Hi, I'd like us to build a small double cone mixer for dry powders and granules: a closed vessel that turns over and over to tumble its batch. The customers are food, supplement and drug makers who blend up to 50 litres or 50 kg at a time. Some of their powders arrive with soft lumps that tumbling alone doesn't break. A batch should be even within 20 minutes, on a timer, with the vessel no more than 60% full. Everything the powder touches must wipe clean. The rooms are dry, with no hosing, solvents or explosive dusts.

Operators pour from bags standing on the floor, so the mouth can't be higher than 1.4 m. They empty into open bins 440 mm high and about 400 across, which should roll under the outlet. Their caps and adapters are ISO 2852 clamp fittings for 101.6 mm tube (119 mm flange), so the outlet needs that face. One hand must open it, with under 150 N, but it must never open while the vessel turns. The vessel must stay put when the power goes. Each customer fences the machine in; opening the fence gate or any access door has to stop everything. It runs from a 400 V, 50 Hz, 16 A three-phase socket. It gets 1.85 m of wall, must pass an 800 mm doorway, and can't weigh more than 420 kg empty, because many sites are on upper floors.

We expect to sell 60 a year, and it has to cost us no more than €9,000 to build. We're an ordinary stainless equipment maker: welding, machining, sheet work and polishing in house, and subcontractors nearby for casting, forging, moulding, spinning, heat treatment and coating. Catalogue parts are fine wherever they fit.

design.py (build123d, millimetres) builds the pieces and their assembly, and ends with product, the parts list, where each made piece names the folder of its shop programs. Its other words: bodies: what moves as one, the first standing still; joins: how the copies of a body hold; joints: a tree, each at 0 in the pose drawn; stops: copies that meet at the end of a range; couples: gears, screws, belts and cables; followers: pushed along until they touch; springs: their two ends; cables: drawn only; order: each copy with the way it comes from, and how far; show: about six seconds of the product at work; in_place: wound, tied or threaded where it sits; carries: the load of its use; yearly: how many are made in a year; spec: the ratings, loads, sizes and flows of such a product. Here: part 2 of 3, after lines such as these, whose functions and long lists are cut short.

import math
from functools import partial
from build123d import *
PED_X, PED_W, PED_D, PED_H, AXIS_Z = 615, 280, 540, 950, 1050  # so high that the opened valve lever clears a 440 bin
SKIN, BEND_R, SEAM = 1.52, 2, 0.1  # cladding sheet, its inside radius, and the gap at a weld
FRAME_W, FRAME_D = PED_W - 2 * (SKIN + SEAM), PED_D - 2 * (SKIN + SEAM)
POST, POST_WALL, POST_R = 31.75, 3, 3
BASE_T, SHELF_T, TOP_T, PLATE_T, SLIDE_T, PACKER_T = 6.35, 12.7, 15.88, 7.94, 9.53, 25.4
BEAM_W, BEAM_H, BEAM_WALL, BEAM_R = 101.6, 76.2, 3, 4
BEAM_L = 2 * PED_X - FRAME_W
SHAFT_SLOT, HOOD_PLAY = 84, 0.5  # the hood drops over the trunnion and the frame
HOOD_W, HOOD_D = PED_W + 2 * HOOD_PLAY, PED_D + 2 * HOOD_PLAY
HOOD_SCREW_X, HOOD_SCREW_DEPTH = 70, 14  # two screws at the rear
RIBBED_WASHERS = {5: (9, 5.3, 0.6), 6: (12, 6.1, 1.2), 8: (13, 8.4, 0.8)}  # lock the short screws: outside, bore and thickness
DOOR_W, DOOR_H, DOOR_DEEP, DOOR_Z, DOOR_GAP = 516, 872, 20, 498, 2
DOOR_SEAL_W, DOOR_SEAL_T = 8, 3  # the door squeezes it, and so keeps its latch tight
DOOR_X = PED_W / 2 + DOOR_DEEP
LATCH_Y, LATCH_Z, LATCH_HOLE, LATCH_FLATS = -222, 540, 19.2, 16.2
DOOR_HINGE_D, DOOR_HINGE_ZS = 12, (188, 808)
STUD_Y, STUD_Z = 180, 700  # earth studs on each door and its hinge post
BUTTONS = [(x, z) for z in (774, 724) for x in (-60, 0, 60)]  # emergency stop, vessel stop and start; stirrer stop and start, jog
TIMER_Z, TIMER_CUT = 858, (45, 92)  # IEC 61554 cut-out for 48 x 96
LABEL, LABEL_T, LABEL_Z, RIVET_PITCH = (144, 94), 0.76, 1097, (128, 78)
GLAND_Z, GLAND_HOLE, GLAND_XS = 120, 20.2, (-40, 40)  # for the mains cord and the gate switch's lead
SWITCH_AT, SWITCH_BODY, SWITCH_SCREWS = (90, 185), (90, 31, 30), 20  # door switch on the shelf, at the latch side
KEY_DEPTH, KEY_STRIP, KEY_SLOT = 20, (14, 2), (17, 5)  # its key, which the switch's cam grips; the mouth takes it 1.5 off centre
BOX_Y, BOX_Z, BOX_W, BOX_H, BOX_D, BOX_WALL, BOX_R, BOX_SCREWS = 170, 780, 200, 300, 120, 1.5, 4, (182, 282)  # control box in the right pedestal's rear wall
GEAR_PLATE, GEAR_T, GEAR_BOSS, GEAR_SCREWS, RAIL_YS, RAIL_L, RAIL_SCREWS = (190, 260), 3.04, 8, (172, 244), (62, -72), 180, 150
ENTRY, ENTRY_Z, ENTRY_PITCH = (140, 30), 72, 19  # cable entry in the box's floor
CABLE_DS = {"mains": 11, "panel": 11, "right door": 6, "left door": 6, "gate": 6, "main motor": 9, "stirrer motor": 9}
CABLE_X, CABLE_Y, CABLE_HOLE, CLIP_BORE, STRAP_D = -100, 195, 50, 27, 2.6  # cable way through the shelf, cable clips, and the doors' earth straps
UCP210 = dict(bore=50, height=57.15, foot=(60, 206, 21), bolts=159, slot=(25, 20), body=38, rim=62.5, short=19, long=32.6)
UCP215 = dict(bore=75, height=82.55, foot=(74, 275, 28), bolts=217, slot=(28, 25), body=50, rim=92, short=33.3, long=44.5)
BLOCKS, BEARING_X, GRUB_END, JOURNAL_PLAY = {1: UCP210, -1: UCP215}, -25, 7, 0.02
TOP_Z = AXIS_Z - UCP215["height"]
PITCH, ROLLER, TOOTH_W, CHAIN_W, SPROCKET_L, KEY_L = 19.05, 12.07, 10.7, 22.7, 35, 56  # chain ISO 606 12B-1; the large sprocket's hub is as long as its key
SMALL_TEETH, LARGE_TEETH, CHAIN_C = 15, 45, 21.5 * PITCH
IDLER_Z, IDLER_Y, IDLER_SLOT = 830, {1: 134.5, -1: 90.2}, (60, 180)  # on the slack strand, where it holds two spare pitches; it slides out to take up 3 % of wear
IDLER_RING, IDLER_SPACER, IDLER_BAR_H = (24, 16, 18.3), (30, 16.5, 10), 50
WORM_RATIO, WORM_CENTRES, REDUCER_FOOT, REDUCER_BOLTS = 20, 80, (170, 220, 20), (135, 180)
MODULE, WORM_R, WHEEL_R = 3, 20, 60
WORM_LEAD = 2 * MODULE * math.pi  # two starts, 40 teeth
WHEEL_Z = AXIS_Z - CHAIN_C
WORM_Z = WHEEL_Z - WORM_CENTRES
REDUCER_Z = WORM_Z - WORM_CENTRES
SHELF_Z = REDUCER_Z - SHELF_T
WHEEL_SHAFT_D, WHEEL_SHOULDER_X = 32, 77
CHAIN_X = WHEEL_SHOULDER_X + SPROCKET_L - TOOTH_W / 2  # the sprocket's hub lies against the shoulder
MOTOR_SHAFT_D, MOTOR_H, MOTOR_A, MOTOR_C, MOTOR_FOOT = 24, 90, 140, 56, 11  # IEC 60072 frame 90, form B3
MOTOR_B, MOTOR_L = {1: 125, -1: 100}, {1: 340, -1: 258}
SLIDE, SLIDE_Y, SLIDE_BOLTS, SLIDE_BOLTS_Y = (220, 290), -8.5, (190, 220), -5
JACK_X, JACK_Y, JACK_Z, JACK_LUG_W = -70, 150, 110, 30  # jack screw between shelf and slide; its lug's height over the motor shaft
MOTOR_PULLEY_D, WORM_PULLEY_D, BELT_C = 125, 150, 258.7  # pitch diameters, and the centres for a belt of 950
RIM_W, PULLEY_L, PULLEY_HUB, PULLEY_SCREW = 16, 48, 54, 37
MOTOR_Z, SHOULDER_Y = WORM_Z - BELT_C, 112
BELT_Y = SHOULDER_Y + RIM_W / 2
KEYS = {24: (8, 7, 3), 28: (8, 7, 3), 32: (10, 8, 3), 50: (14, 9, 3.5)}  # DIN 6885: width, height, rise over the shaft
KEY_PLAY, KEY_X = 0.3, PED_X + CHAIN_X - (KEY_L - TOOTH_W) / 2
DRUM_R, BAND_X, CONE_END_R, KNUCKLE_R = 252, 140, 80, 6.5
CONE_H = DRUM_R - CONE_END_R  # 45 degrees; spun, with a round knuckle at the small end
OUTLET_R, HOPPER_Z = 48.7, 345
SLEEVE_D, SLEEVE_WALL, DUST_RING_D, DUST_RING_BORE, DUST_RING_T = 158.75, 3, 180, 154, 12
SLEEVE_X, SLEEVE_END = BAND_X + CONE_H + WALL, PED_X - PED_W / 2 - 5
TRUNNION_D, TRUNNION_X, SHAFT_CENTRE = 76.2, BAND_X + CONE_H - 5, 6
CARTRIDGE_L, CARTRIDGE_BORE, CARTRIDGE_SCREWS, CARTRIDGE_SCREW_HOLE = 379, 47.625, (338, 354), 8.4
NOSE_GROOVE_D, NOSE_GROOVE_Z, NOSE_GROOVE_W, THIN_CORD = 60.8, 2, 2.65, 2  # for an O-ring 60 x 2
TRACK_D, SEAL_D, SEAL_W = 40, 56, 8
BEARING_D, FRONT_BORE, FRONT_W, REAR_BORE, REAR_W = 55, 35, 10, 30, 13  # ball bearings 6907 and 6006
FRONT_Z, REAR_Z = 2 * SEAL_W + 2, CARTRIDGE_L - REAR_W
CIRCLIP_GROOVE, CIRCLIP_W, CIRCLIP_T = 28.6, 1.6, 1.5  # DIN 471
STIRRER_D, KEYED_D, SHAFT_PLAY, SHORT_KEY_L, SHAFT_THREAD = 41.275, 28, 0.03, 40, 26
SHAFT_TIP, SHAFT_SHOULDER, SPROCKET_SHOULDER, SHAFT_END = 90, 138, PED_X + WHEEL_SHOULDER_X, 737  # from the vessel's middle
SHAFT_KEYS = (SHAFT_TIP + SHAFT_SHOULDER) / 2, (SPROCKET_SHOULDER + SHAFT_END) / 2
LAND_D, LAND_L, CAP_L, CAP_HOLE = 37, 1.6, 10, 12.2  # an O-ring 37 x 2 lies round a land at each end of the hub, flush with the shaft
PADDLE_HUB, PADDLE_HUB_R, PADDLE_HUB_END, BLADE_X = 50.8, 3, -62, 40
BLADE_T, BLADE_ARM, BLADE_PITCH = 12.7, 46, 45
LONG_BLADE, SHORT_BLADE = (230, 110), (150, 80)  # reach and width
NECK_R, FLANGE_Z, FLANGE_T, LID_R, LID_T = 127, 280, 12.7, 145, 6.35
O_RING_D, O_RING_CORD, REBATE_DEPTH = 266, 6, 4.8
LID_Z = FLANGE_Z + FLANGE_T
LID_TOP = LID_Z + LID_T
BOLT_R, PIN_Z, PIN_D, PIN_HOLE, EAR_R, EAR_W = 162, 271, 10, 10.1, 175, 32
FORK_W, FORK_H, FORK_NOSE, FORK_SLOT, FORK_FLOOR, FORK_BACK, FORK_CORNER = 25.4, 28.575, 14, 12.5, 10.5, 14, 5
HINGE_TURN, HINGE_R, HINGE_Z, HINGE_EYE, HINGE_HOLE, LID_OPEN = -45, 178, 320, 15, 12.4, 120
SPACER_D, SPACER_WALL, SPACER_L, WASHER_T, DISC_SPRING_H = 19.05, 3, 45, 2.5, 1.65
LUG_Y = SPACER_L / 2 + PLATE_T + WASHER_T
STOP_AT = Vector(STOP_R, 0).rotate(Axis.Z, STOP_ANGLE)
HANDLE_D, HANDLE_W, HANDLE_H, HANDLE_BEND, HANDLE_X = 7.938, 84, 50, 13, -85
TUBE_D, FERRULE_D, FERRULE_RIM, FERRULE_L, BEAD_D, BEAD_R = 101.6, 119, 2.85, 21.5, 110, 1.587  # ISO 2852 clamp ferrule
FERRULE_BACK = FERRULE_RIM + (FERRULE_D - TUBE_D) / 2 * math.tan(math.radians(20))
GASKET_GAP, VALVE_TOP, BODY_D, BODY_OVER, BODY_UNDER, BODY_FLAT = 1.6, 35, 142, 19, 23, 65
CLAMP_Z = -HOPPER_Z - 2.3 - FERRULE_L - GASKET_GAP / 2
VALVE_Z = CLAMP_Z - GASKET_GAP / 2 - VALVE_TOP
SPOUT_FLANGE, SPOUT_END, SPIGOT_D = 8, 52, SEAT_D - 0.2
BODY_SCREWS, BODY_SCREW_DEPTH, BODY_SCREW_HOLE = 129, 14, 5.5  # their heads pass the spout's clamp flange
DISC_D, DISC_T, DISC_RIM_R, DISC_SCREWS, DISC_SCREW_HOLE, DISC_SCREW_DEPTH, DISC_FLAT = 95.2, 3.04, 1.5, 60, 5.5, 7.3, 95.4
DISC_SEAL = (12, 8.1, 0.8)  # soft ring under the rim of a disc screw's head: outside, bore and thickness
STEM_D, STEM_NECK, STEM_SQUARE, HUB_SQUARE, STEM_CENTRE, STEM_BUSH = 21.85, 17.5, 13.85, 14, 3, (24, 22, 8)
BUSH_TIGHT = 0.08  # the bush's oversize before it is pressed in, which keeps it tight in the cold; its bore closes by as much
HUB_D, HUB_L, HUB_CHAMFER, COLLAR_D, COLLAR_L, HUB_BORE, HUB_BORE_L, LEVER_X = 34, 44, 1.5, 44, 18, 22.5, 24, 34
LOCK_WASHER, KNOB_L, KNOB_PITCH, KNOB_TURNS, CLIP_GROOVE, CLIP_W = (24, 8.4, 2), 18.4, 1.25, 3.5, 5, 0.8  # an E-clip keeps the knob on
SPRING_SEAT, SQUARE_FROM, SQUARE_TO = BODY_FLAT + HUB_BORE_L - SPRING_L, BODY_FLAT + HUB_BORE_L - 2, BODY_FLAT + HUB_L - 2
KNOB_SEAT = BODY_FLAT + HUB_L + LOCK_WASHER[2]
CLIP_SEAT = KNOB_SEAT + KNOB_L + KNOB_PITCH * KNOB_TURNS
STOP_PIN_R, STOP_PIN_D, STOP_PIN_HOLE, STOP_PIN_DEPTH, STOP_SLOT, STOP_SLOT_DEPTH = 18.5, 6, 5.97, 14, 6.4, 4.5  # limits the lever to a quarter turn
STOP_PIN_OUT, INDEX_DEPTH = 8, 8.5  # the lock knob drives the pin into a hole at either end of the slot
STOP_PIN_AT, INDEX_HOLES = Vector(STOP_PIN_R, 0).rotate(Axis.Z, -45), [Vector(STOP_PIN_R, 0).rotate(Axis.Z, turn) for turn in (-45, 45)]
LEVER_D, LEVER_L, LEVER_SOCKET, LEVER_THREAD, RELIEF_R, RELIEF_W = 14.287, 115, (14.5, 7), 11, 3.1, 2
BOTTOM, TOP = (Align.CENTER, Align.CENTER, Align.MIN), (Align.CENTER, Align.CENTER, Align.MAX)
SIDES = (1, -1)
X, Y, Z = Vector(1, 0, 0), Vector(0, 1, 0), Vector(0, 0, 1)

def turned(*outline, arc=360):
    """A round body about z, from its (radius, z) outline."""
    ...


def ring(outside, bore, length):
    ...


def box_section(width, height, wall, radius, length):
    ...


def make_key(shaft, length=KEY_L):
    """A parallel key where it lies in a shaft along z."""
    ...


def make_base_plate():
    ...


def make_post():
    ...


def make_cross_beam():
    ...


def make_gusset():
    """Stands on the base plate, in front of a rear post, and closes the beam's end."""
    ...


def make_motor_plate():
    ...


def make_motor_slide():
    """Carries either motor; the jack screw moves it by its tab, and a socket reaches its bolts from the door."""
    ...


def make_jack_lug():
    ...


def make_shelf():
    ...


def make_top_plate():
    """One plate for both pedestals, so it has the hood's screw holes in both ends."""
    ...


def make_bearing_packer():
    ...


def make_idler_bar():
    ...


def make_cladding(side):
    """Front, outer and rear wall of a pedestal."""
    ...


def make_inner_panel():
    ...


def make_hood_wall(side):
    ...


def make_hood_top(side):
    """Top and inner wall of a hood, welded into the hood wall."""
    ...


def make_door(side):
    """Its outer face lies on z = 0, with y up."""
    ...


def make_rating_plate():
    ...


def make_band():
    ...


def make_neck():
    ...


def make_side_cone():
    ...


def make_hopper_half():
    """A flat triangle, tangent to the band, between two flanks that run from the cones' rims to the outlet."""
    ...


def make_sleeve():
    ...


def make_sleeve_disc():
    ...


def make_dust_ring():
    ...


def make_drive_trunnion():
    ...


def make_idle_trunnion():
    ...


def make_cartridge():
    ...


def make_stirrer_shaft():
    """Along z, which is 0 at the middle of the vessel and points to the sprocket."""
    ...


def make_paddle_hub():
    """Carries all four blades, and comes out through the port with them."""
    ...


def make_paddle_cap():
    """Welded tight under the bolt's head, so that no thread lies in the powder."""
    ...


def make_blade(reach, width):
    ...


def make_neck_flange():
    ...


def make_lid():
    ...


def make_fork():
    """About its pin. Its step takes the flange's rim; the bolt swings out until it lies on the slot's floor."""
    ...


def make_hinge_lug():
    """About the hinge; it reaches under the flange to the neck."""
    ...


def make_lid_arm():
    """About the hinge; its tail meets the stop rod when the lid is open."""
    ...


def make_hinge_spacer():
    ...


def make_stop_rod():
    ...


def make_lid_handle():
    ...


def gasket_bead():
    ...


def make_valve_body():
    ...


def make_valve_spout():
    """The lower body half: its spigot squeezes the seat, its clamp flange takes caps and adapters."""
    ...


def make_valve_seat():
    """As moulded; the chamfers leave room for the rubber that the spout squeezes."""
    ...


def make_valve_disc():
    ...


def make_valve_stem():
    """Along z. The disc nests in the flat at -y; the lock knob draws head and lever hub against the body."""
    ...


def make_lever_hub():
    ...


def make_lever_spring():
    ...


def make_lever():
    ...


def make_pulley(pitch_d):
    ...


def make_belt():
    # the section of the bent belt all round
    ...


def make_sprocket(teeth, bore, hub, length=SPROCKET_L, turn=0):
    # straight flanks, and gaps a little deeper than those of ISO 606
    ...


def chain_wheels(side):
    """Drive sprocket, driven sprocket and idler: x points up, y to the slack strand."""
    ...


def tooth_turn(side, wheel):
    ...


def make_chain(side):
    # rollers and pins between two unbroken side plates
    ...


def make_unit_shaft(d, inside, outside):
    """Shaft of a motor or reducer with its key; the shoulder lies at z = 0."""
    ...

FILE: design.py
def make_worm_shaft():
    with BuildPart() as turns:
        with BuildSketch(Plane.XZ), Locations((WORM_R - MODULE / 2, 0)):
            Trapezoid(7.5, 3 * MODULE, 70, rotation=-90)
        sweep(path=Edge.make_helix(WORM_LEAD, 2 * WORM_LEAD, WORM_R), is_frenet=True)
    with BuildPart() as worm:
        add(make_unit_shaft(MOTOR_SHAFT_D, SHOULDER_Y + 90, 50))
        with Locations((0, 0, -SHOULDER_Y - WORM_LEAD)), PolarLocations(0, 2):
            add(turns.part)
    return worm.part

def make_wheel_shaft():
    # the worm wheel's teeth are straight-sided
    with BuildPart() as tooth:
        with BuildSketch():
            Polygon((-5, -2.8), (-1, -2.4), (2.8, -0.8), (2.8, 0.8), (-1, 2.4), (-5, 2.8), align=None)
        extrude(amount=8, both=True)
    with BuildPart() as wheel:
        add(make_unit_shaft(WHEEL_SHAFT_D, WHEEL_SHOULDER_X + 60, 55))
        with Locations((0, 0, -WHEEL_SHOULDER_X)):
            Cylinder(WHEEL_R - 1.25 * MODULE, 18)
            with PolarLocations(WHEEL_R, 2 * WORM_RATIO):
                add(tooth.part, rotation=(-math.degrees(math.atan(MODULE / WORM_R)), 0, 0))
    return wheel.part


def make_motor(side):
    """About its shaft's shoulder: the shaft points along z, the feet to -x."""
    feet = -MOTOR_C - MOTOR_B[side] / 2
    with BuildPart() as motor:
        add(turned((15.1, -1), (35, -1), (35, -10), (76, -14), (76, -190), (87, -190), (87, 10 - MOTOR_L[side]), (77, -MOTOR_L[side]), (0, -MOTOR_L[side]), (0, -150.2), (15.1, -150.2)))
        with Locations((0, 0, -108)), PolarLocations(80, 13, -96, 208):
            Box(14, 3, 164)  # cooling fins
        with Locations((-MOTOR_H, 0, feet)):
            with GridLocations(0, 122, 1, 2):
                Box(MOTOR_FOOT, 48, MOTOR_B[side] + 30, align=(Align.MIN, Align.CENTER, Align.CENTER))
            with GridLocations(0, 86, 1, 2):
                Box(35, 12, MOTOR_B[side] + 30, align=(Align.MIN, Align.CENTER, Align.CENTER))
        with BuildSketch(Plane.YZ.offset(-MOTOR_H)), Locations((0, feet)), GridLocations(MOTOR_A, MOTOR_B[side], 2, 2):
            Circle(5)
        extrude(amount=MOTOR_FOOT, mode=Mode.SUBTRACT)
        with Locations((96, 0, -85)):
            Box(76, 98, 98)  # terminal box
    return motor.part


def make_reducer():
    """Stands on z = 0: the worm lies along y, the wheel shaft above it along x."""
    with BuildPart() as case:
        with BuildSketch():
            RectangleRounded(*REDUCER_FOOT[:2], 10)
            with GridLocations(*REDUCER_BOLTS, 2, 2):
                Circle(7, mode=Mode.SUBTRACT)
        extrude(amount=REDUCER_FOOT[2])
        Box(96, 190, 2 * WORM_CENTRES, align=BOTTOM)
        with Locations(Pos(0, 0, 2 * WORM_CENTRES) * Rot(0, 90, 0)):
            Cylinder(102, 96)
            Cylinder(48, 2 * WHEEL_SHOULDER_X - 2)
            with Locations((0, 0, -60.2)):
                Cylinder(WHEEL_SHAFT_D / 2 + 3.1, 150, align=BOTTOM, mode=Mode.SUBTRACT)
        with Locations(Pos(0, 0, WORM_CENTRES) * Rot(-90, 0, 0)):
            Cylinder(42, 2 * SHOULDER_Y - 4)
            Cylinder(WORM_R + 10, 100, mode=Mode.SUBTRACT)
            with Locations((0, 0, -90.2)):
                Cylinder(MOTOR_SHAFT_D / 2 + 3.1, 210, align=BOTTOM, mode=Mode.SUBTRACT)
        with Locations((0, 0, 2 * WORM_CENTRES)):
            Cylinder(WHEEL_R + 10, 40, rotation=(0, 90, 0), mode=Mode.SUBTRACT)
        with Locations((0, 0, 2 * WORM_CENTRES + 100)):
            Cylinder(9, 14, align=BOTTOM)  # oil filler and breather
    return case.part


def make_pillow_block(size):
    """About its shaft, which lies along z; the foot is at -x."""
    height, (width, length, thick) = size["height"], size["foot"]
    with BuildPart() as block:
        with BuildSketch(Plane.YZ.offset(-height)):
            RectangleRounded(length, width, 0.3 * width)
            with GridLocations(size["bolts"], 0, 2, 1):
                SlotOverall(*size["slot"], mode=Mode.SUBTRACT)
        extrude(amount=thick)
        with BuildSketch():
            Circle(height - 2)
            Rectangle(height, 2 * height - 4, align=(Align.MAX, Align.CENTER))
        extrude(amount=size["body"] / 2, both=True)
        with PolarLocations(height, 1, 40):
            Cylinder(3.5, 14, rotation=(0, 90, 0))  # grease nipple
        Cylinder(size["rim"] / 2 + 0.05, width, mode=Mode.SUBTRACT)
        with Locations((0, 0, size["body"] / 2), (0, 0, -size["body"] / 2)):
            Cylinder(size["rim"] / 2 + 8, 12, mode=Mode.SUBTRACT)
    return block.part


def make_inner_ring(size):
    with BuildPart() as inner:
        with Locations((0, 0, -size["short"])):
            add(ring(size["rim"], size["bore"], size["short"] + size["long"]))
        with BuildSketch(Plane.YZ), Locations((0, size["long"] - GRUB_END)):
            Circle(4)
        extrude(amount=size["rim"], mode=Mode.SUBTRACT)
    return inner.part


# ---- Bought fittings

def make_hex(flats, height, bore=0):
    with BuildPart() as nut:
        with BuildSketch():
            RegularPolygon(flats / 2, 6, major_radius=False)
            if bore:
                Circle(bore / 2, mode=Mode.SUBTRACT)
        extrude(amount=height)
    return nut.part


def make_bolt(d, length, flats, head):
    with BuildPart() as bolt:
        add(make_hex(flats, head))
        Cylinder(d / 2, length, align=TOP)
    return bolt.part


def make_flange_bolt():
    with BuildPart() as bolt:
        add(make_bolt(8, 20, 13, 8.1))
        add(turned((0, 0), (9, 0), (9, 1.2), (6.5, 2.3), (0, 2.3)))
    return bolt.part


def make_screw(d, length, head_d, head_h, key, dome=0.4):
    """A socket screw; head_h = 0 gives a set screw."""
    with BuildPart() as screw:
        Cylinder(d / 2, length, align=TOP)
        if head_h:
            Cylinder(head_d / 2, head_h, align=BOTTOM)
            fillet(screw.edges().sort_by(Axis.Z)[-1], dome)
        with Locations((0, 0, head_h - 0.4 * d)):
            add(make_hex(key, d), mode=Mode.SUBTRACT)
    return screw.part


def make_sealed_screw():
    """Its smooth head stands on the valve disc, and squeezes a soft ring under its rim."""
    rim, land, step = DISC_SEAL[0] / 2, DISC_SEAL[1] / 2 - 0.05, DISC_SEAL[2]
    with BuildPart() as screw:
        add(turned((0, -8), (2.5, -8), (2.5, 0), (land, 0), (land, step), (rim, step), (rim, step + 1), (0, step + 1)))
        with Locations((0, 0, step + 1)):
            add(make_hex(8, 3.2))
        fillet(screw.edges().group_by(Axis.Z)[-1], 0.8)
    return screw.part


def make_ribbed_washer(d):
    # pressed flat, and drawn without its ribs
    return ring(*RIBBED_WASHERS[d])


def make_pin(d, length):
    return turned((0, 0), (d / 2 - 0.4, 0), (d / 2, 0.8), (d / 2, length - 0.8), (d / 2 - 0.4, length), (0, length))


def make_race(bore, width, outer):
    # a sealed ball bearing as two plain rings
    pitch = (bore + BEARING_D) / 2
    return ring(BEARING_D, pitch, width) if outer else ring(pitch - 0.1, bore, width)


PIN_GRIP = FORK_W + 0.6


def make_fork_pin():
    r = PIN_D / 2 - 0.03
    return turned((0, 3), (7, 3), (7, 0), (r, 0), (r, -PIN_GRIP), (4, -PIN_GRIP), (4, -PIN_GRIP - 1.05), (r, -PIN_GRIP - 1.05), (r, -30), (0, -30))


def make_clip(outside, groove, thickness, gap):
    # an E-clip or circlip as a plain ring, open toward x
    with BuildPart() as clip:
        add(ring(outside, groove, thickness))
        Box(outside, gap, thickness, align=(Align.MIN, Align.CENTER, Align.MIN), mode=Mode.SUBTRACT)
    return clip.part


def make_disc_spring():
    """As fitted, 0.4 flatter than it is sold."""
    return turned((12.5, 0), (12.5, 1.5), (6.1, DISC_SPRING_H), (6.1, DISC_SPRING_H - 1.5))


def make_rivet(grip):
    return turned((0, 1.8), (1.8, 1.2), (2.6, 0), (1.5, 0), (1.5, -grip), (2.6, -grip), (1.8, -grip - 1.2), (0, -grip - 1.8))


def make_swing_bolt():
    with BuildPart() as bolt:
        Cylinder(10, 12, rotation=(90, 0, 0))
        Cylinder(5, 45, align=BOTTOM)
        Cylinder(PIN_HOLE / 2, 12, rotation=(90, 0, 0), mode=Mode.SUBTRACT)
    return bolt.part


def make_ring_nut():
    with BuildPart() as nut:
        add(turned((5, 0), (10, 0), (10, 5), (8, 8), (8, 22), (6, 24), (0, 24), (0, 19), (5, 19)))
        with Locations((0, 0, 44)):
            Torus(21, 3, rotation=(90, 0, 0))
    return nut.part


def make_o_ring(bore, cord):
    with BuildPart() as seal:
        Torus((bore + cord) / 2, cord / 2)
    return seal.part


def make_lip_seal():
    """Its smooth face and dust lip, at z = 0, meet the powder; the room behind them is packed with food grease."""
    r, track = SEAL_D / 2 + 0.1, TRACK_D / 2
    return turned((track - 0.2, 0), (r, 0), (r, SEAL_W), (r - 1.6, SEAL_W), (r - 1.6, 2), (track + 2.6, 2), (track + 2, 7.5), (track + 0.6, 7.5), (track - 0.4, 6), (track + 1, 2))


def make_ferrule():
    with BuildPart() as ferrule:
        add(turned((OUTLET_R, 0), (FERRULE_D / 2, 0), (FERRULE_D / 2, FERRULE_RIM), (TUBE_D / 2, FERRULE_BACK), (TUBE_D / 2, FERRULE_L), (OUTLET_R, FERRULE_L)))
        add(gasket_bead(), mode=Mode.SUBTRACT)
    return ferrule.part


def make_clamp_gasket():
    with BuildPart() as gasket:
        with Locations((0, 0, -1)):
            add(ring(FERRULE_D - 1, 2 * OUTLET_R, 2))
        Torus(BEAD_D / 2, BEAD_R + 0.6)
    return gasket.part

def make_clamp_half():
    r, rim, back = FERRULE_D / 2, FERRULE_RIM + GASKET_GAP / 2, FERRULE_BACK + GASKET_GAP / 2
    lip = (r + TUBE_D / 2) / 2, (rim + back) / 2
    with BuildPart() as half:
        with Locations(Rot(0, 0, 2)):
            add(turned((r + 1, rim), (r, rim), lip, (lip[0], 8), (r + 6, 7), (r + 6, -7), (lip[0], -8), (lip[0], -lip[1]), (r, -rim), (r + 1, -rim), arc=176))
        with BuildSketch():
            Polygon((r + 3, 3), (r + 14, 0), (r + 14, 7), (r + 2, 16), align=None)
            with Locations((r + 14, 0)):
                Circle(7)  # hinge knuckle
        extrude(amount=7)
        with Locations((-r - 14, 7)):
            Box(24, 10, 14)
        with Locations((-r - 18, 0)):
            Cylinder(4, 40, rotation=(90, 0, 0), mode=Mode.SUBTRACT)
    return half.part


def make_wing_screw():
    with BuildPart() as screw:
        Cylinder(4, 28, align=TOP)
        Cylinder(7, 16, align=BOTTOM)
        with BuildSketch(Plane.XZ), Locations((0, 20)):
            SlotOverall(38, 16)
        extrude(amount=2, both=True)
    return screw.part


def make_ball_knob():
    with BuildPart() as knob:
        with Locations((0, 0, 13)):
            Sphere(16)
        split(bisect_by=Plane.XY)
        Cylinder(4, 12, align=BOTTOM, mode=Mode.SUBTRACT)
    return knob.part


def make_lock_knob():
    with BuildPart() as knob:
        add(turned((4, 0), (8, 0), (8, 10.4), (15, 10.4), (16, 11.4), (16, 17.4), (15, 18.4), (4, 18.4)))
        with PolarLocations(16, 24):
            Box(0.9, 0.9, 40, rotation=(0, 0, 45), mode=Mode.SUBTRACT)
    return knob.part


def make_hinge_half(upper):
    """Its flat heel, toward -x, is welded on."""
    r = DOOR_HINGE_D / 2
    with BuildPart() as half:
        add(turned((0, 24), (3.6, 24), (3.6, 0), (r, 0), (r, 26), (2, 30), (0, 30)) if upper else turned((0, -30), (2, -30), (r, -26), (r, 0), (3.5, 0), (3.5, 22), (0, 22)))
        with Locations((1 - r, 0)):
            Box(2, 5, 26, align=BOTTOM if upper else TOP)
    return half.part

def make_latch_body():
    with BuildPart() as body:
        Cylinder(9.5, 16, align=TOP)
        Box(16, 19, 16, align=TOP, mode=Mode.INTERSECT)
        Cone(16, 12, 12, align=BOTTOM)
        Cylinder(5.05, 40, mode=Mode.SUBTRACT)
    return body.part


TONGUE_Z = FRAME_W / 2 - POST - DOOR_X  # the tongue turns behind the front post


def make_latch_handle():
    with BuildPart() as handle:
        add(turned((0, TONGUE_Z), (5, TONGUE_Z), (5, 12), (11, 12), (11, 44), (9, 46), (0, 46)))
        with Locations((0, 0, TONGUE_Z)):
            Box(7, 7, 3, align=TOP)
        with BuildSketch(Plane.XY.offset(36)), Locations((0, -42)):
            SlotCenterToCenter(84, 15, rotation=90)
        extrude(amount=8)
        with Locations((0, 0, 46)):
            Box(1.6, 8, 10, align=TOP, mode=Mode.SUBTRACT)  # keyhole
    return handle.part


def make_latch_tongue():
    """Its ramp draws the door onto the seal."""
    with BuildPart() as tongue:
        with BuildSketch(Plane.XY.offset(TONGUE_Z - 1.5)), Locations((11, 0)):
            SlotCenterToCenter(22, 18)
        extrude(amount=-1.5)
        extrude(tongue.faces().sort_by(Axis.Z)[-1], amount=1.5, taper=65)
        with Locations((0, 0, TONGUE_Z)):
            Box(7.6, 7.6, 3, align=TOP, mode=Mode.SUBTRACT)
    return tongue.part


def make_door_seal():
    with BuildPart() as seal:
        with BuildSketch():
            Rectangle(DOOR_W + 1, DOOR_H + 1)
            offset(amount=-DOOR_SEAL_W, mode=Mode.SUBTRACT)
        extrude(amount=DOOR_SEAL_T)
    return seal.part


def make_button_bezel():
    return turned((0, -14), (11, -14), (11, 0), (14.75, 0), (14.75, 8.8), (12.5, 11), (11.4, 11), (11.4, 1.2), (0, 1.2))


def make_button_cap(mushroom=False):
    with BuildPart() as cap:
        add(turned((0, 5.2), (11.25, 5.2), (11.25, 17), (20, 17), (20, 29), (0, 29)) if mushroom else turned((0, 5.2), (11.25, 5.2), (11.25, 12), (0, 12)))
        fillet(cap.edges().sort_by(Axis.Z)[-1], 9 if mushroom else 1)
    return cap.part


def make_contact_block():
    with BuildPart() as block:
        with Locations((0, 0, -SKIN)):
            Box(30, 40, 20, align=TOP)
            Box(10, 38, 50, align=TOP)
        Cylinder(11, 14, align=TOP, mode=Mode.SUBTRACT)
    return block.part


def make_timer():
    with BuildPart() as timer:
        Box(48, 96, 8, align=BOTTOM)
        chamfer(timer.edges().group_by(Axis.Z)[-1], 1.5)
        Box(TIMER_CUT[0] - 0.6, TIMER_CUT[1] - 0.6, 80, align=TOP)
        with Locations((0, 0, -SKIN - 12)):
            add(make_timer_clip(), mode=Mode.SUBTRACT)
        with Locations((0, 22, 8)):
            add(make_timer_display(), mode=Mode.SUBTRACT)
        with Locations((0, -21, 8)), GridLocations(0, 14, 1, 3):
            Box(32, 8, 2)  # setting keys
    return timer.part


def make_timer_display():
    with BuildPart() as display:
        Box(20, 16, 3, align=TOP)
        with Locations((0, 0, -1.5)):
            Box(24, 20, 1.5, align=TOP)
    return display.part


def make_timer_clip():
    with BuildPart() as clip:
        add(box_section(TIMER_CUT[0] + 4, TIMER_CUT[1] + 4, 2, 2, 12))
        with Locations((0, 0, 1)), GridLocations(TIMER_CUT[0], 0, 2, 1):
            Box(1.6, 20, 2)  # barbs
    return clip.part


def make_door_switch():
    """The key comes from +x; drawing it out forces the contact open."""
    length, _, height = SWITCH_BODY
    with BuildPart() as switch:
        Box(*SWITCH_BODY, align=BOTTOM)
        with Locations((length / 2, 0, height / 2)):
            Box(2 * KEY_DEPTH + 6, *KEY_SLOT, mode=Mode.SUBTRACT)
        with GridLocations(0, SWITCH_SCREWS, 1, 2):
            Cylinder(2.2, height, align=BOTTOM, mode=Mode.SUBTRACT)
    return switch.part


def make_switch_key():
    """Where it stands in its switch."""
    reach = DOOR_X - SKIN - SWITCH_AT[0]
    with BuildPart() as key, Locations((reach, 0, SWITCH_BODY[2] / 2)):
        Box(reach + KEY_DEPTH - SWITCH_BODY[0] / 2, *KEY_STRIP, align=(Align.MAX, Align.CENTER, Align.CENTER))
        Box(KEY_STRIP[1], KEY_STRIP[0], 20, align=(Align.MAX, Align.CENTER, Align.MIN))
    return key.part


def make_control_box():
    """Welded into the cladding, which its stud earths. Its back lies on z = 0; bosses take the gear plate's screws, corner posts the lid's."""
    with BuildPart() as box:
        with BuildSketch():
            RectangleRounded(BOX_W, BOX_H, BOX_R)
        extrude(amount=BOX_D)
        offset(amount=-BOX_WALL, openings=box.faces().sort_by(Axis.Z)[-1])
        for screws, height in ((GEAR_SCREWS, GEAR_BOSS), (BOX_SCREWS, BOX_D)):
            with GridLocations(*screws, 2, 2):
                Box(16, 16, height, align=BOTTOM)
            with Locations((0, 0, height)), GridLocations(*screws, 2, 2):
                Cylinder(2.5, 7, align=TOP, mode=Mode.SUBTRACT)  # M5
        with Locations(Pos(0, -BOX_H / 2, ENTRY_Z) * Rot(90, 0, 0)):
            Box(*ENTRY, 4 * BOX_WALL, mode=Mode.SUBTRACT)
    return box.part


def make_box_lid():
    # its foamed-in gasket is not drawn
    with BuildPart() as lid:
        with BuildSketch():
            RectangleRounded(BOX_W + 4, BOX_H + 4, BOX_R + 2)
        extrude(amount=-10)
        offset(amount=-BOX_WALL, openings=lid.faces().sort_by(Axis.Z)[0])
        with GridLocations(*BOX_SCREWS, 2, 2):
            Cylinder(2.75, BOX_WALL, align=TOP, mode=Mode.SUBTRACT)
    return lid.part


def make_cable_entry():
    """Buttons into the box's floor, whose outside lies on z = 0, and grips each cable."""
    with BuildPart() as entry:
        with Locations((0, 0, -BOX_WALL / 2)):
            Box(*ENTRY, BOX_WALL)
            with Locations((0, 0, (BOX_WALL + 4) / 2), (0, 0, -(BOX_WALL + 4) / 2)):
                Box(ENTRY[0] + 6, ENTRY[1] + 6, 4)
        for place, d in zip(GridLocations(ENTRY_PITCH, 0, len(CABLE_DS), 1), CABLE_DS.values()):
            with Locations(place):
                Cylinder(d / 2, 20, mode=Mode.SUBTRACT)
    return entry.part


def make_rail():
    with BuildPart() as rail:
        with BuildSketch(Plane.YZ):
            Polygon((-13.5, 0), (13.5, 0), (13.5, 6.5), (17.5, 6.5), (17.5, 7.5), (12.5, 7.5), (12.5, 1), (-12.5, 1), (-12.5, 7.5), (-17.5, 7.5), (-17.5, 6.5), (-13.5, 6.5), align=None)
        extrude(amount=RAIL_L / 2, both=True)
        with GridLocations(RAIL_SCREWS, 0, 2, 1):
            Cylinder(2.75, 4, mode=Mode.SUBTRACT)
    return rail.part


# Units in the control box: rail, place along it, width, height, depth, and terminals in each of two rows
SWITCHGEAR = {"Breaker": (0, -62, 54, 82, 70, 3), "Control breaker": (0, -25, 18, 82, 70, 1), "Main starter": (0, 8, 45, 124, 88, 6), "Stirrer starter": (0, 56, 45, 124, 88, 6),
              "Terminal block": (1, -68, 32, 50, 45, 4), "Earth block": (1, -39, 24, 50, 45, 3), "Guard block": (1, -8, 36, 50, 45, 6), "Power supply": (1, 30, 36, 90, 55, 4), "Run relay": (1, 64, 27, 80, 65, 3)}


def make_rail_unit(name):
    width, height, depth, poles = SWITCHGEAR[name][2:]
    with BuildPart() as unit:
        with Locations((0, 0, 3)):
            Box(width, height, depth - 20, align=BOTTOM)
            Box(width, height - 30, depth, align=BOTTOM)
        with BuildSketch(Plane.YZ):  # latches under the rail's lips
            Polygon((-18.5, 3), (18.5, 3), (17, 6.45), (17.5, 6.45), (17.5, 7.5), (-17.5, 7.5), (-17.5, 6.45), (-17, 6.45), align=None)
        extrude(amount=width, both=True, mode=Mode.SUBTRACT)
        with Locations((0, 0, depth - 17)), GridLocations(width / poles, height - 14, poles, 2):
            Cylinder(2, 8, mode=Mode.SUBTRACT)  # terminal screws
    return unit.part


def make_earth_stud():
    with BuildPart() as stud:
        add(turned((0, 0), (5, 0), (5, 3), (2.5, 3), (2.5, 12), (0, 12)))
        with Locations((0, 0, 3)):
            add(make_hex(8, 4.7))
    return stud.part


def make_gland(cable):
    with BuildPart() as gland:
        add(turned((cable / 2, -9), (10, -9), (10, 0), (12, 0), (12, 21), (8, 27), (cable / 2, 27)))
        add(make_hex(25, 6.5, 20))
    return gland.part


def make_grommet():
    r = CABLE_HOLE / 2
    return turned((r - 4, -3), (r + 3, -3), (r + 3, 0), (r, 0), (r, SHELF_T), (r + 3, SHELF_T), (r + 3, SHELF_T + 3), (r - 4, SHELF_T + 3))


def make_cable_clip(bore):
    with BuildPart() as clip:
        Box(25, 25, 3, align=BOTTOM)
        with BuildSketch(Plane.YZ), Locations((0, bore / 2 + 3.5)):
            Circle(bore / 2 + 1.5)
            Circle(bore / 2, mode=Mode.SUBTRACT)
        extrude(amount=5, both=True)
    return clip.part


def make_plug():
    return turned((0, 0), (10, 0), (14, 25), (26, 45), (28, 85), (28, 120), (24, 120), (24, 90), (0, 90))


# ---- Places

def at(origin, z, x=None):
    return Plane(origin, x_dir=x, z_dir=z).location


PED = {side: Pos(side * PED_X, 0) * Rot(0, 0, 90 - 90 * side) for side in SIDES}
HOOD = {side: Pos(0, -HOOD_PLAY - SEAM, PED_H) * PED[side] for side in SIDES}  # its screws draw the rear wall against the top plate
VESSEL = Pos(0, 0, AXIS_Z)
VALVE = VESSEL * Pos(0, 0, VALVE_Z)
STEM = VALVE * at((0, 0, 0), X, Y)
LEVER = STEM * at((-HUB_D / 2, 0, BODY_FLAT + LEVER_X), -X, Y)
CLAMP = VESSEL * Pos(0, 0, CLAMP_Z)
HINGE = VESSEL * Rot(0, 0, HINGE_TURN) * at((HINGE_R, 0, HINGE_Z), -Y, X)
FORKS = [VESSEL * Rot(0, 0, turn) * Pos(BOLT_R, 0, PIN_Z) for turn in (0, 90, 180, 270)]
STIRRER = at((0, 0, AXIS_Z), -X, Z)
CARTRIDGE = STIRRER * Pos(0, 0, TRUNNION_X)
CAP = STIRRER * at((0, 0, PADDLE_HUB_END), -Z, X)
LONG_BLADES, SHORT_BLADES = ([STIRRER * Pos(0, 0, end * BLADE_X) * Rot(0, 0, 90 - 90 * end * up) * Pos(PADDLE_HUB / 2, 0) * Rot(end * BLADE_PITCH, 0, 0) for end in SIDES] for up in SIDES)
DOOR = {side: at((side * (PED_X + DOOR_X), 0, DOOR_Z), X * side, Y * side) for side in SIDES}
LATCH = {side: DOOR[side] * Pos(side * LATCH_Y, LATCH_Z - DOOR_Z) for side in SIDES}
DOOR_HINGES = {side: [Pos(side * (PED_X + (PED_W + DOOR_HINGE_D) / 2), (DOOR_W + DOOR_HINGE_D) / 2, z) for z in DOOR_HINGE_ZS] for side in SIDES}
DOOR_STUDS = [at((side * (PED_X + DOOR_X - SKIN), STUD_Y, STUD_Z), X * -side, Z) for side in SIDES]
POST_STUDS = [at((side * (PED_X + (FRAME_W - POST) / 2), FRAME_D / 2 - POST, STUD_Z), -Y, Z) for side in SIDES]
PANEL = at((PED_X, -PED_D / 2, 0), -Y, X)
RATING = PANEL * Pos(0, LABEL_Z, 2 * HOOD_PLAY + SEAM)
CLIPS = [*[at((side * (PED_X - PED_W / 2 + SKIN), y, z), X * side, run) for side, y, z, run in ((1, CABLE_Y, 200, Z), (1, 120, 580, Y), (1, -120, 580, Y), (-1, 150, 120, Y), (-1, -CABLE_Y, 250, Z))],
         *[at((side * PED_X, PED_D / 2 - SKIN, z), -Y, X) for side, z in ((1, 400), (-1, 120))]]  # on the inner panels, then on the rear walls
STRAP_CLAMPS = [Pos(0, 0, -50) * stud for stud in DOOR_STUDS + POST_STUDS]
BOX = at((PED_X, BOX_Y, BOX_Z), Y, -X)
GEAR, BOX_ENTRY, BOX_STUD = BOX * Pos(0, 0, GEAR_BOSS + GEAR_T), BOX * at((0, -BOX_H / 2, ENTRY_Z), -Y, X), BOX * at((-50, BOX_WALL - BOX_H / 2, 30), Y, X)
UNITS = {name: GEAR * Pos(along, RAIL_YS[rail]) for name, (rail, along, *_) in SWITCHGEAR.items()}
GUSSETS = [at((side * (BEAM_L + SHELF_T) / 2 - SHELF_T / 2, 0, 0), X, Y) for side in SIDES]
SWITCHES = [PED[side] * Pos(SWITCH_AT[0], -side * SWITCH_AT[1], REDUCER_Z) for side in SIDES]
GLANDS = [at((PED_X + x, PED_D / 2, GLAND_Z), Y, X) for x in GLAND_XS]
PLUG, GATE = at((PED_X - 160, PED_D / 2 + 200, 28), -X, Y), Pos(PED_X - 100, PED_D / 2 + 110) * Rot(0, 0, 180)
MOTORS = [PED[side] * at((0, SHOULDER_Y, MOTOR_Z), Y, X) for side in SIDES]
SLIDES = [PED[side] * at((-MOTOR_H, 0, MOTOR_Z), X, Y) for side in SIDES]
WORMS = [PED[side] * at((0, SHOULDER_Y, WORM_Z), Y, X) for side in SIDES]
JACKS = [PED[side] * Pos(JACK_X, JACK_Y, MOTOR_Z + JACK_Z - SHELF_T / 2) for side in SIDES]
PINIONS = [PED[side] * at((CHAIN_X, 0, WHEEL_Z), -X, -Z) for side in SIDES]
CHAINS = [PED[side] * at((CHAIN_X, 0, WHEEL_Z), X, Z) for side in SIDES]
IDLERS = [chain * Pos(chain_wheels(side)[2][0]) for chain, side in zip(CHAINS, SIDES)]
IDLER_BAR_X = CHAIN_X + IDLER_RING[2] / 2 + IDLER_SPACER[2]
DRIVEN = [PED[side] * at((CHAIN_X, 0, AXIS_Z), -X, Z) for side in SIDES]
FEET = [motor * at((MOTOR_FOOT - MOTOR_H, y, -MOTOR_C - b), X, Z) for motor, side in zip(MOTORS, SIDES) for b in (0, MOTOR_B[side]) for y in (-MOTOR_A / 2, MOTOR_A / 2)]
BLOCK_BOLTS = {side: [PED[side] * Pos(BEARING_X, y * size["bolts"] / 2, AXIS_Z - size["height"] + size["foot"][2]) for y in SIDES] for side, size in BLOCKS.items()}
HOOD_SEATS = [at((side * PED_X + x * HOOD_SCREW_X, FRAME_D / 2 + SKIN, TOP_Z - TOP_T / 2), Y) for side in SIDES for x in SIDES]
CARTRIDGE_SEATS = [CARTRIDGE * at(((UCP215["bore"] - JOURNAL_PLAY) / 2, 0, z), X, Z) for z in CARTRIDGE_SCREWS]
DISC_SEATS = [VALVE * at((x * DISC_SCREWS / 2, 0, -DISC_T / 2), -Z) for x in SIDES]
BOX_SEATS = [*[GEAR * p for p in GridLocations(*GEAR_SCREWS, 2, 2)], *[BOX * Pos(0, 0, BOX_D + BOX_WALL) * p for p in GridLocations(*BOX_SCREWS, 2, 2)]]
RAIL_SEATS = [GEAR * Pos(x * RAIL_SCREWS / 2, y, 1) for y in RAIL_YS for x in SIDES]


def on_axis(side, x):
    """On the turning axis, x from the middle: z points away from the vessel, x up."""
    return at((side * x, 0, AXIS_Z), X * side, Z)


def set_screw(place, shaft, z):
    return place * at((shaft / 2 + KEYS[shaft][2] + 12, 0, z), X, Z)


def on_washers(d, seats):
    return [seat * Pos(0, 0, RIBBED_WASHERS[d][2]) for seat in seats]


def copies(piece, places):
    return [place * piece for place in places]


def per_pedestal(piece, *places):
    return [PED[side] * place * piece for side in SIDES for place in places]


if __name__ == "__main__":
    assembly = Compound(children=[
        *per_pedestal(make_base_plate(), Pos()),  # Base plate
        *per_pedestal(make_post(), *[p * Pos(0, 0, BASE_T) for p in GridLocations(FRAME_W - POST, FRAME_D - POST, 2, 2)]),  # Post
        *per_pedestal(make_motor_plate(), at((-MOTOR_H - 2 * SLIDE_T, 0, BASE_T), X, Y)),  # Motor plate
        *per_pedestal(make_shelf(), Pos(0, 0, SHELF_Z)),  # Shelf
        *per_pedestal(make_top_plate(), Pos(0, 0, TOP_Z - TOP_T)),  # Top plate
        *per_pedestal(make_idler_bar(), at((IDLER_BAR_X, 0, IDLER_Z), X, Y)),  # Idler bar
        *copies(make_gusset(), GUSSETS),  # Gusset
        at((-BEAM_L / 2, (FRAME_D - BEAM_W) / 2, BEAM_H / 2), X, Y) * make_cross_beam(),  # Cross beam-1
        PED[1] * make_cladding(1),  # Right cladding-1
        PED[-1] * make_cladding(-1),  # Left cladding-1
        *copies(make_inner_panel(), [at((side * (PED_X - PED_W / 2 + SKIN / 2) - SKIN / 2, 0, 0), X, Y) for side in SIDES]),  # Inner panel
        HOOD[1] * make_hood_wall(1),  # Right hood wall-1
        HOOD[-1] * make_hood_wall(-1),  # Left hood wall-1
        HOOD[1] * make_hood_top(1),  # Right hood top-1
        HOOD[-1] * make_hood_top(-1),  # Left hood top-1
        *copies(make_ribbed_washer(6), HOOD_SEATS),  # Hood lock washer
        *copies(make_screw(6, 12, 10.5, 3.3, 4, 2.8), on_washers(6, HOOD_SEATS)),  # Hood screw
        RATING * make_rating_plate(),  # Rating plate-1
        *copies(make_rivet(LABEL_T + SKIN), [RATING * Pos(0, 0, LABEL_T) * p for p in GridLocations(*RIVET_PITCH, 2, 2)]),  # Rivet
        *per_pedestal(make_door_seal(), at((PED_W / 2, 0, DOOR_Z), X, Y)),  # Door seal
        DOOR[1] * make_door(1),  # Right door-1
        DOOR[-1] * make_door(-1),  # Left door-1
        *copies(make_hinge_half(False), [p * Rot(0, 0, 90 - 90 * side) for side in SIDES for p in DOOR_HINGES[side]]),  # Hinge pin half
        *copies(make_hinge_half(True), [p * Rot(0, 0, 90) for side in SIDES for p in DOOR_HINGES[side]]),  # Hinge socket half
        *copies(make_earth_stud(), DOOR_STUDS + POST_STUDS + [BOX_STUD]),  # Earth stud
        *copies(make_latch_body(), LATCH.values()),  # Latch body
        *copies(make_hex(24, 5, 19), [p * Pos(0, 0, -SKIN - 5) for p in LATCH.values()]),  # Latch nut

        *copies(make_latch_handle(), LATCH.values()),  # Latch handle
        *copies(make_latch_tongue(), [LATCH[side] * Rot(0, 0, 90 + 90 * side) for side in SIDES]),  # Latch tongue

        VESSEL * make_band(),  # Band-1
        *copies(make_side_cone(), [on_axis(side, BAND_X + CONE_H) * Rot(180, 0, 0) for side in SIDES]),  # Side cone
        *copies(make_hopper_half(), [VESSEL, VESSEL * Rot(0, 0, 180)]),  # Hopper half
        VESSEL * make_neck(),  # Neck-1
        VESSEL * Pos(0, 0, FLANGE_Z) * make_neck_flange(),  # Neck flange-1
        *copies(make_sleeve(), [on_axis(side, SLEEVE_X) for side in SIDES]),  # Sleeve
        *copies(make_sleeve_disc(), [on_axis(side, SLEEVE_END - PLATE_T - 4) for side in SIDES]),  # Sleeve disc
        *copies(make_dust_ring(), [on_axis(side, PED_X - HOOD_W / 2 - 1 - DUST_RING_T) for side in SIDES]),  # Dust ring
        on_axis(1, TRUNNION_X) * make_drive_trunnion(),  # Drive trunnion-1
        on_axis(-1, TRUNNION_X) * make_idle_trunnion(),  # Idle trunnion-1

        CARTRIDGE * make_cartridge(),  # Cartridge-1

        CARTRIDGE * Pos(0, 0, NOSE_GROOVE_Z + NOSE_GROOVE_W / 2) * make_o_ring(NOSE_GROOVE_D - 0.4, THIN_CORD),  # Cartridge seal-1
        *copies(make_ribbed_washer(8), CARTRIDGE_SEATS),  # Cartridge lock washer
        *copies(make_screw(8, 12, 13, 8, 6), on_washers(8, CARTRIDGE_SEATS)),  # Cartridge screw
        *copies(make_lip_seal(), [CARTRIDGE, CARTRIDGE * Pos(0, 0, SEAL_W)]),  # Lip seal
        CARTRIDGE * Pos(0, 0, FRONT_Z) * make_race(FRONT_BORE, FRONT_W, True),  # Front outer race-1
        CARTRIDGE * Pos(0, 0, FRONT_Z) * make_race(FRONT_BORE, FRONT_W, False),  # Front inner race-1
        CARTRIDGE * Pos(0, 0, REAR_Z) * make_race(REAR_BORE, REAR_W, True),  # Rear outer race-1
        CARTRIDGE * Pos(0, 0, REAR_Z) * make_race(REAR_BORE, REAR_W, False),  # Rear inner race-1
        CARTRIDGE * Pos(0, 0, CARTRIDGE_L) * make_clip(36, CIRCLIP_GROOVE, CIRCLIP_T, 4.2),  # Circlip-1
        STIRRER * make_stirrer_shaft(),  # Stirrer shaft-1
        *copies(make_key(KEYED_D, SHORT_KEY_L), [STIRRER * Pos(0, 0, z) for z in SHAFT_KEYS]),  # Stirrer key
        STIRRER * make_paddle_hub(),  # Paddle hub-1
        *copies(make_blade(*SHORT_BLADE), SHORT_BLADES),  # Short blade
        *copies(make_blade(*LONG_BLADE), LONG_BLADES),  # Long blade
        *copies(make_o_ring(LAND_D, THIN_CORD), [STIRRER * Pos(0, 0, SHAFT_SHOULDER + LAND_L / 2), CAP * Pos(0, 0, LAND_L / 2)]),  # Paddle seal
        CAP * make_paddle_cap(),  # Paddle cap-1
        CAP * Pos(0, 0, CAP_L) * make_bolt(12, 180, 18, 7.5),  # Paddle bolt-1

        VESSEL * Pos(0, 0, LID_Z - REBATE_DEPTH / 2) * make_o_ring(O_RING_D, O_RING_CORD),  # Lid seal-1
        VESSEL * Pos(0, 0, LID_Z) * make_lid(),  # Lid-1
        VESSEL * Rot(0, 0, HINGE_TURN) * Pos(HANDLE_X, 0, LID_TOP) * make_lid_handle(),  # Lid handle-1
        *copies(make_lid_arm(), [HINGE * Pos(0, 0, z) for z in (SPACER_L / 2, -SPACER_L / 2 - PLATE_T)]),  # Lid arm
        HINGE * Pos(0, 0, -SPACER_L / 2) * make_hinge_spacer(),  # Hinge spacer-1
        *copies(make_hinge_lug(), [HINGE * Pos(0, 0, z) for z in (LUG_Y, -LUG_Y - PLATE_T)]),  # Hinge lug
        HINGE * Pos(STOP_AT) * make_stop_rod(),  # Stop rod-1
        *copies(ring(2 * HINGE_EYE, 13, WASHER_T), [HINGE * Pos(0, 0, z) for z in (LUG_Y - WASHER_T, -LUG_Y)]),  # Friction washer
        HINGE * Pos(0, 0, LUG_Y + PLATE_T) * make_bolt(12, 100, 18, 7.5),  # Hinge bolt-1
        HINGE * Rot(180, 0, 0) * Pos(0, 0, LUG_Y + PLATE_T) * make_disc_spring(),  # Disc spring-1
        HINGE * Rot(180, 0, 0) * Pos(0, 0, LUG_Y + PLATE_T + DISC_SPRING_H) * make_hex(18, 14.4, 12),  # Hinge nut-1
        *copies(make_fork(), FORKS),  # Fork
        *copies(make_fork_pin(), [fork * at((0, FORK_W / 2, 0), Y) for fork in FORKS]),  # Fork pin
        *copies(make_clip(16, 8, 1, 6.8), [fork * at((0, FORK_W / 2 - PIN_GRIP - 1, 0), Y, -X) for fork in FORKS]),  # Pin clip
        *copies(make_swing_bolt(), FORKS),  # Swing bolt
        *copies(make_ring_nut(), [Pos(fork.position.X, fork.position.Y, AXIS_Z + LID_TOP) * Rot(0, 0, 15) for fork in FORKS]),  # Ring nut

        CLAMP * Pos(0, 0, GASKET_GAP / 2) * make_ferrule(),  # Outlet ferrule-1
        CLAMP * make_clamp_gasket(),  # Clamp gasket-1
        *copies(make_clamp_half(), [CLAMP, CLAMP * Rot(180, 0, 0)]),  # Clamp half
        CLAMP * at((-FERRULE_D / 2 - 18, -12, 0), -Y, Z) * make_wing_screw(),  # Clamp screw-1
        VALVE * make_valve_body(),  # Valve body-1
        VALVE * make_valve_spout(),  # Valve spout-1
        *copies(make_screw(5, 18, 8.5, 5, 4), [VALVE * p * at((0, 0, -BODY_UNDER - SPOUT_FLANGE), -Z) for p in PolarLocations(BODY_SCREWS / 2, 4, 45)]),  # Body screw
        VALVE * make_valve_seat(),  # Valve seat-1
        *copies(ring(STEM_BUSH[0] + BUSH_TIGHT, *STEM_BUSH[1:]), [STEM * Pos(0, 0, z) for z in (BODY_FLAT - STEM_BUSH[2], -BODY_FLAT)]),  # Stem bush
        STEM * make_valve_stem(),  # Valve stem-1
        VALVE * Pos(0, 0, -DISC_T / 2) * make_valve_disc(),  # Valve disc-1
        *copies(ring(*DISC_SEAL), DISC_SEATS),  # Disc seal
        *copies(make_sealed_screw(), DISC_SEATS),  # Disc screw
        STEM * Pos(0, 0, BODY_FLAT) * make_lever_hub(),  # Lever hub-1
        STEM * Pos(STOP_PIN_AT + Z * (BODY_FLAT - STOP_PIN_OUT)) * make_pin(STOP_PIN_D, 20),  # Stop pin-1
        LEVER * make_lever(),  # Lever-1
        LEVER * Pos(0, 0, LEVER_L) * make_ball_knob(),  # Ball knob-1
        STEM * Pos(0, 0, SPRING_SEAT) * make_lever_spring(),  # Lever spring-1
        STEM * Pos(0, 0, BODY_FLAT + HUB_L) * ring(*LOCK_WASHER),  # Lock washer-1
        STEM * Pos(0, 0, KNOB_SEAT) * make_lock_knob(),  # Lock knob-1
        STEM * Pos(0, 0, CLIP_SEAT) * make_clip(11, CLIP_GROOVE, 0.7, 4.1),  # Knob clip-1

        Pos(PED_X + BEARING_X, 0, TOP_Z) * make_bearing_packer(),  # Bearing packer-1
        on_axis(1, PED_X + BEARING_X) * make_pillow_block(UCP210),  # Pillow block-1
        on_axis(1, PED_X + BEARING_X) * make_inner_ring(UCP210),  # Bearing ring-1
        on_axis(-1, PED_X + BEARING_X) * make_pillow_block(UCP215),  # Idle block-1
        on_axis(-1, PED_X + BEARING_X) * make_inner_ring(UCP215),  # Idle bearing ring-1
        *copies(make_screw(8, 10, 8, 0, 4), [on_axis(side, PED_X + BEARING_X) * at(((size["bore"] - JOURNAL_PLAY) / 2 + 10, 0, size["long"] - GRUB_END), X, Z) for side, size in BLOCKS.items()]),  # Grub screw
        *copies(ring(30, 17, 3), BLOCK_BOLTS[1]),  # Block washer
        *copies(make_bolt(16, 65, 24, 10), [p * Pos(0, 0, 3) for p in BLOCK_BOLTS[1]]),  # Block bolt
        *copies(ring(37, 21, 3), BLOCK_BOLTS[-1]),  # Idle block washer
        *copies(make_bolt(20, 50, 30, 12.5), [p * Pos(0, 0, 3) for p in BLOCK_BOLTS[-1]]),  # Idle block bolt
        MOTORS[0] * make_motor(1),  # Main motor-1
        MOTORS[0] * make_unit_shaft(MOTOR_SHAFT_D, 150, 50),  # Main motor shaft-1
        MOTORS[1] * make_motor(-1),  # Stirrer motor-1
        MOTORS[1] * make_unit_shaft(MOTOR_SHAFT_D, 150, 50),  # Stirrer motor shaft-1
        *copies(make_motor_slide(), [slide * Pos(0, 0, -SLIDE_T) for slide in SLIDES]),  # Motor slide
        *copies(make_flange_bolt(), FEET),  # Motor bolt
        *copies(make_flange_bolt(), [slide * Pos(0, SLIDE_BOLTS_Y) * p for slide in SLIDES for p in GridLocations(*SLIDE_BOLTS, 2, 2)]),  # Slide bolt
        *copies(make_jack_lug(), JACKS),  # Jack lug
        *copies(make_bolt(10, 110, 16, 6.4), [jack * Rot(180, 0, 0) for jack in JACKS]),  # Jack screw
        *per_pedestal(make_hex(16, 8.4, 10), *[Pos(JACK_X, JACK_Y, z) for z in (SHELF_Z - 8.4, REDUCER_Z)]),  # Jack nut
        *per_pedestal(make_reducer(), Pos(0, 0, REDUCER_Z)),  # Reducer
        *copies(make_worm_shaft(), WORMS),  # Worm shaft
        *per_pedestal(make_wheel_shaft(), at((WHEEL_SHOULDER_X, 0, WHEEL_Z), X, -Z)),  # Wheel shaft
        *per_pedestal(make_bolt(12, 35, 18, 7.5), *[p * Pos(0, 0, REDUCER_Z + REDUCER_FOOT[2]) for p in GridLocations(*REDUCER_BOLTS, 2, 2)]),  # Reducer bolt
        *copies(make_pulley(MOTOR_PULLEY_D), MOTORS),  # Motor pulley
        *copies(make_pulley(WORM_PULLEY_D), WORMS),  # Worm pulley
        *per_pedestal(make_belt(), at((0, BELT_Y, MOTOR_Z), Y, Z)),  # V-belt
        *copies(make_sprocket(SMALL_TEETH, WHEEL_SHAFT_D, 62), PINIONS),  # Drive sprocket
        DRIVEN[0] * make_sprocket(LARGE_TEETH, UCP210["bore"], 90, KEY_L, -tooth_turn(1, 1)),  # Vessel sprocket-1
        DRIVEN[1] * make_sprocket(SMALL_TEETH, KEYED_D, 62, turn=-tooth_turn(-1, 1)),  # Stirrer sprocket-1
        on_axis(1, KEY_X) * make_key(UCP210["bore"]),  # Trunnion key-1
        *copies(make_screw(8, 12, 8, 0, 4), [*[set_screw(p, MOTOR_SHAFT_D, PULLEY_SCREW) for p in MOTORS + WORMS], *[set_screw(p, WHEEL_SHAFT_D, SPROCKET_L / 2) for p in PINIONS],
                                             set_screw(DRIVEN[0], UCP210["bore"], KEY_L / 2), set_screw(DRIVEN[1], KEYED_D, SPROCKET_L / 2)]),  # Set screw
        *copies(make_sprocket(SMALL_TEETH, IDLER_RING[0] + 0.1, 48, TOOTH_W), [p * Rot(0, 0, tooth_turn(side, 2)) for p, side in zip(IDLERS, SIDES)]),  # Idler
        *copies(ring(*IDLER_RING), [p * Pos(0, 0, -IDLER_RING[2] / 2) for p in IDLERS]),  # Idler ring
        *copies(ring(*IDLER_SPACER), [p * Pos(0, 0, IDLER_RING[2] / 2) for p in IDLERS]),  # Idler spacer
        *copies(ring(30, 17, 3), [p * Pos(0, 0, IDLER_BAR_X + SLIDE_T - CHAIN_X) for p in IDLERS]),  # Idler washer
        *copies(make_bolt(16, 60, 24, 10), [p * Pos(0, 0, IDLER_BAR_X + SLIDE_T - CHAIN_X + 3) for p in IDLERS]),  # Idler bolt
        *copies(make_hex(24, 14.8, 16), [p * Pos(0, 0, -IDLER_RING[2] / 2 - 14.8) for p in IDLERS]),  # Idler nut
        CHAINS[0] * make_chain(1),  # Vessel chain-1
        CHAINS[1] * make_chain(-1),  # Stirrer chain-1

        *copies(make_button_bezel(), [PANEL * Pos(*p) for p in BUTTONS[1:]]),  # Button bezel
        *copies(make_contact_block(), [PANEL * Pos(*p) for p in BUTTONS[1:]]),  # Contact block
        PANEL * Pos(*BUTTONS[0]) * make_button_bezel(),  # Mushroom bezel-1
        PANEL * Pos(*BUTTONS[0]) * make_contact_block(),  # Mushroom contact block-1
        PANEL * Pos(*BUTTONS[0]) * make_button_cap(True),  # Mushroom button-1
        *copies(make_button_cap(), [PANEL * Pos(*BUTTONS[i]) for i in (1, 3)]),  # Red button
        *copies(make_button_cap(), [PANEL * Pos(*BUTTONS[i]) for i in (2, 4, 5)]),  # Green button
        PANEL * Pos(0, TIMER_Z) * make_timer(),  # Timer-1
        PANEL * Pos(0, TIMER_Z + 22, 8) * make_timer_display(),  # Timer display-1
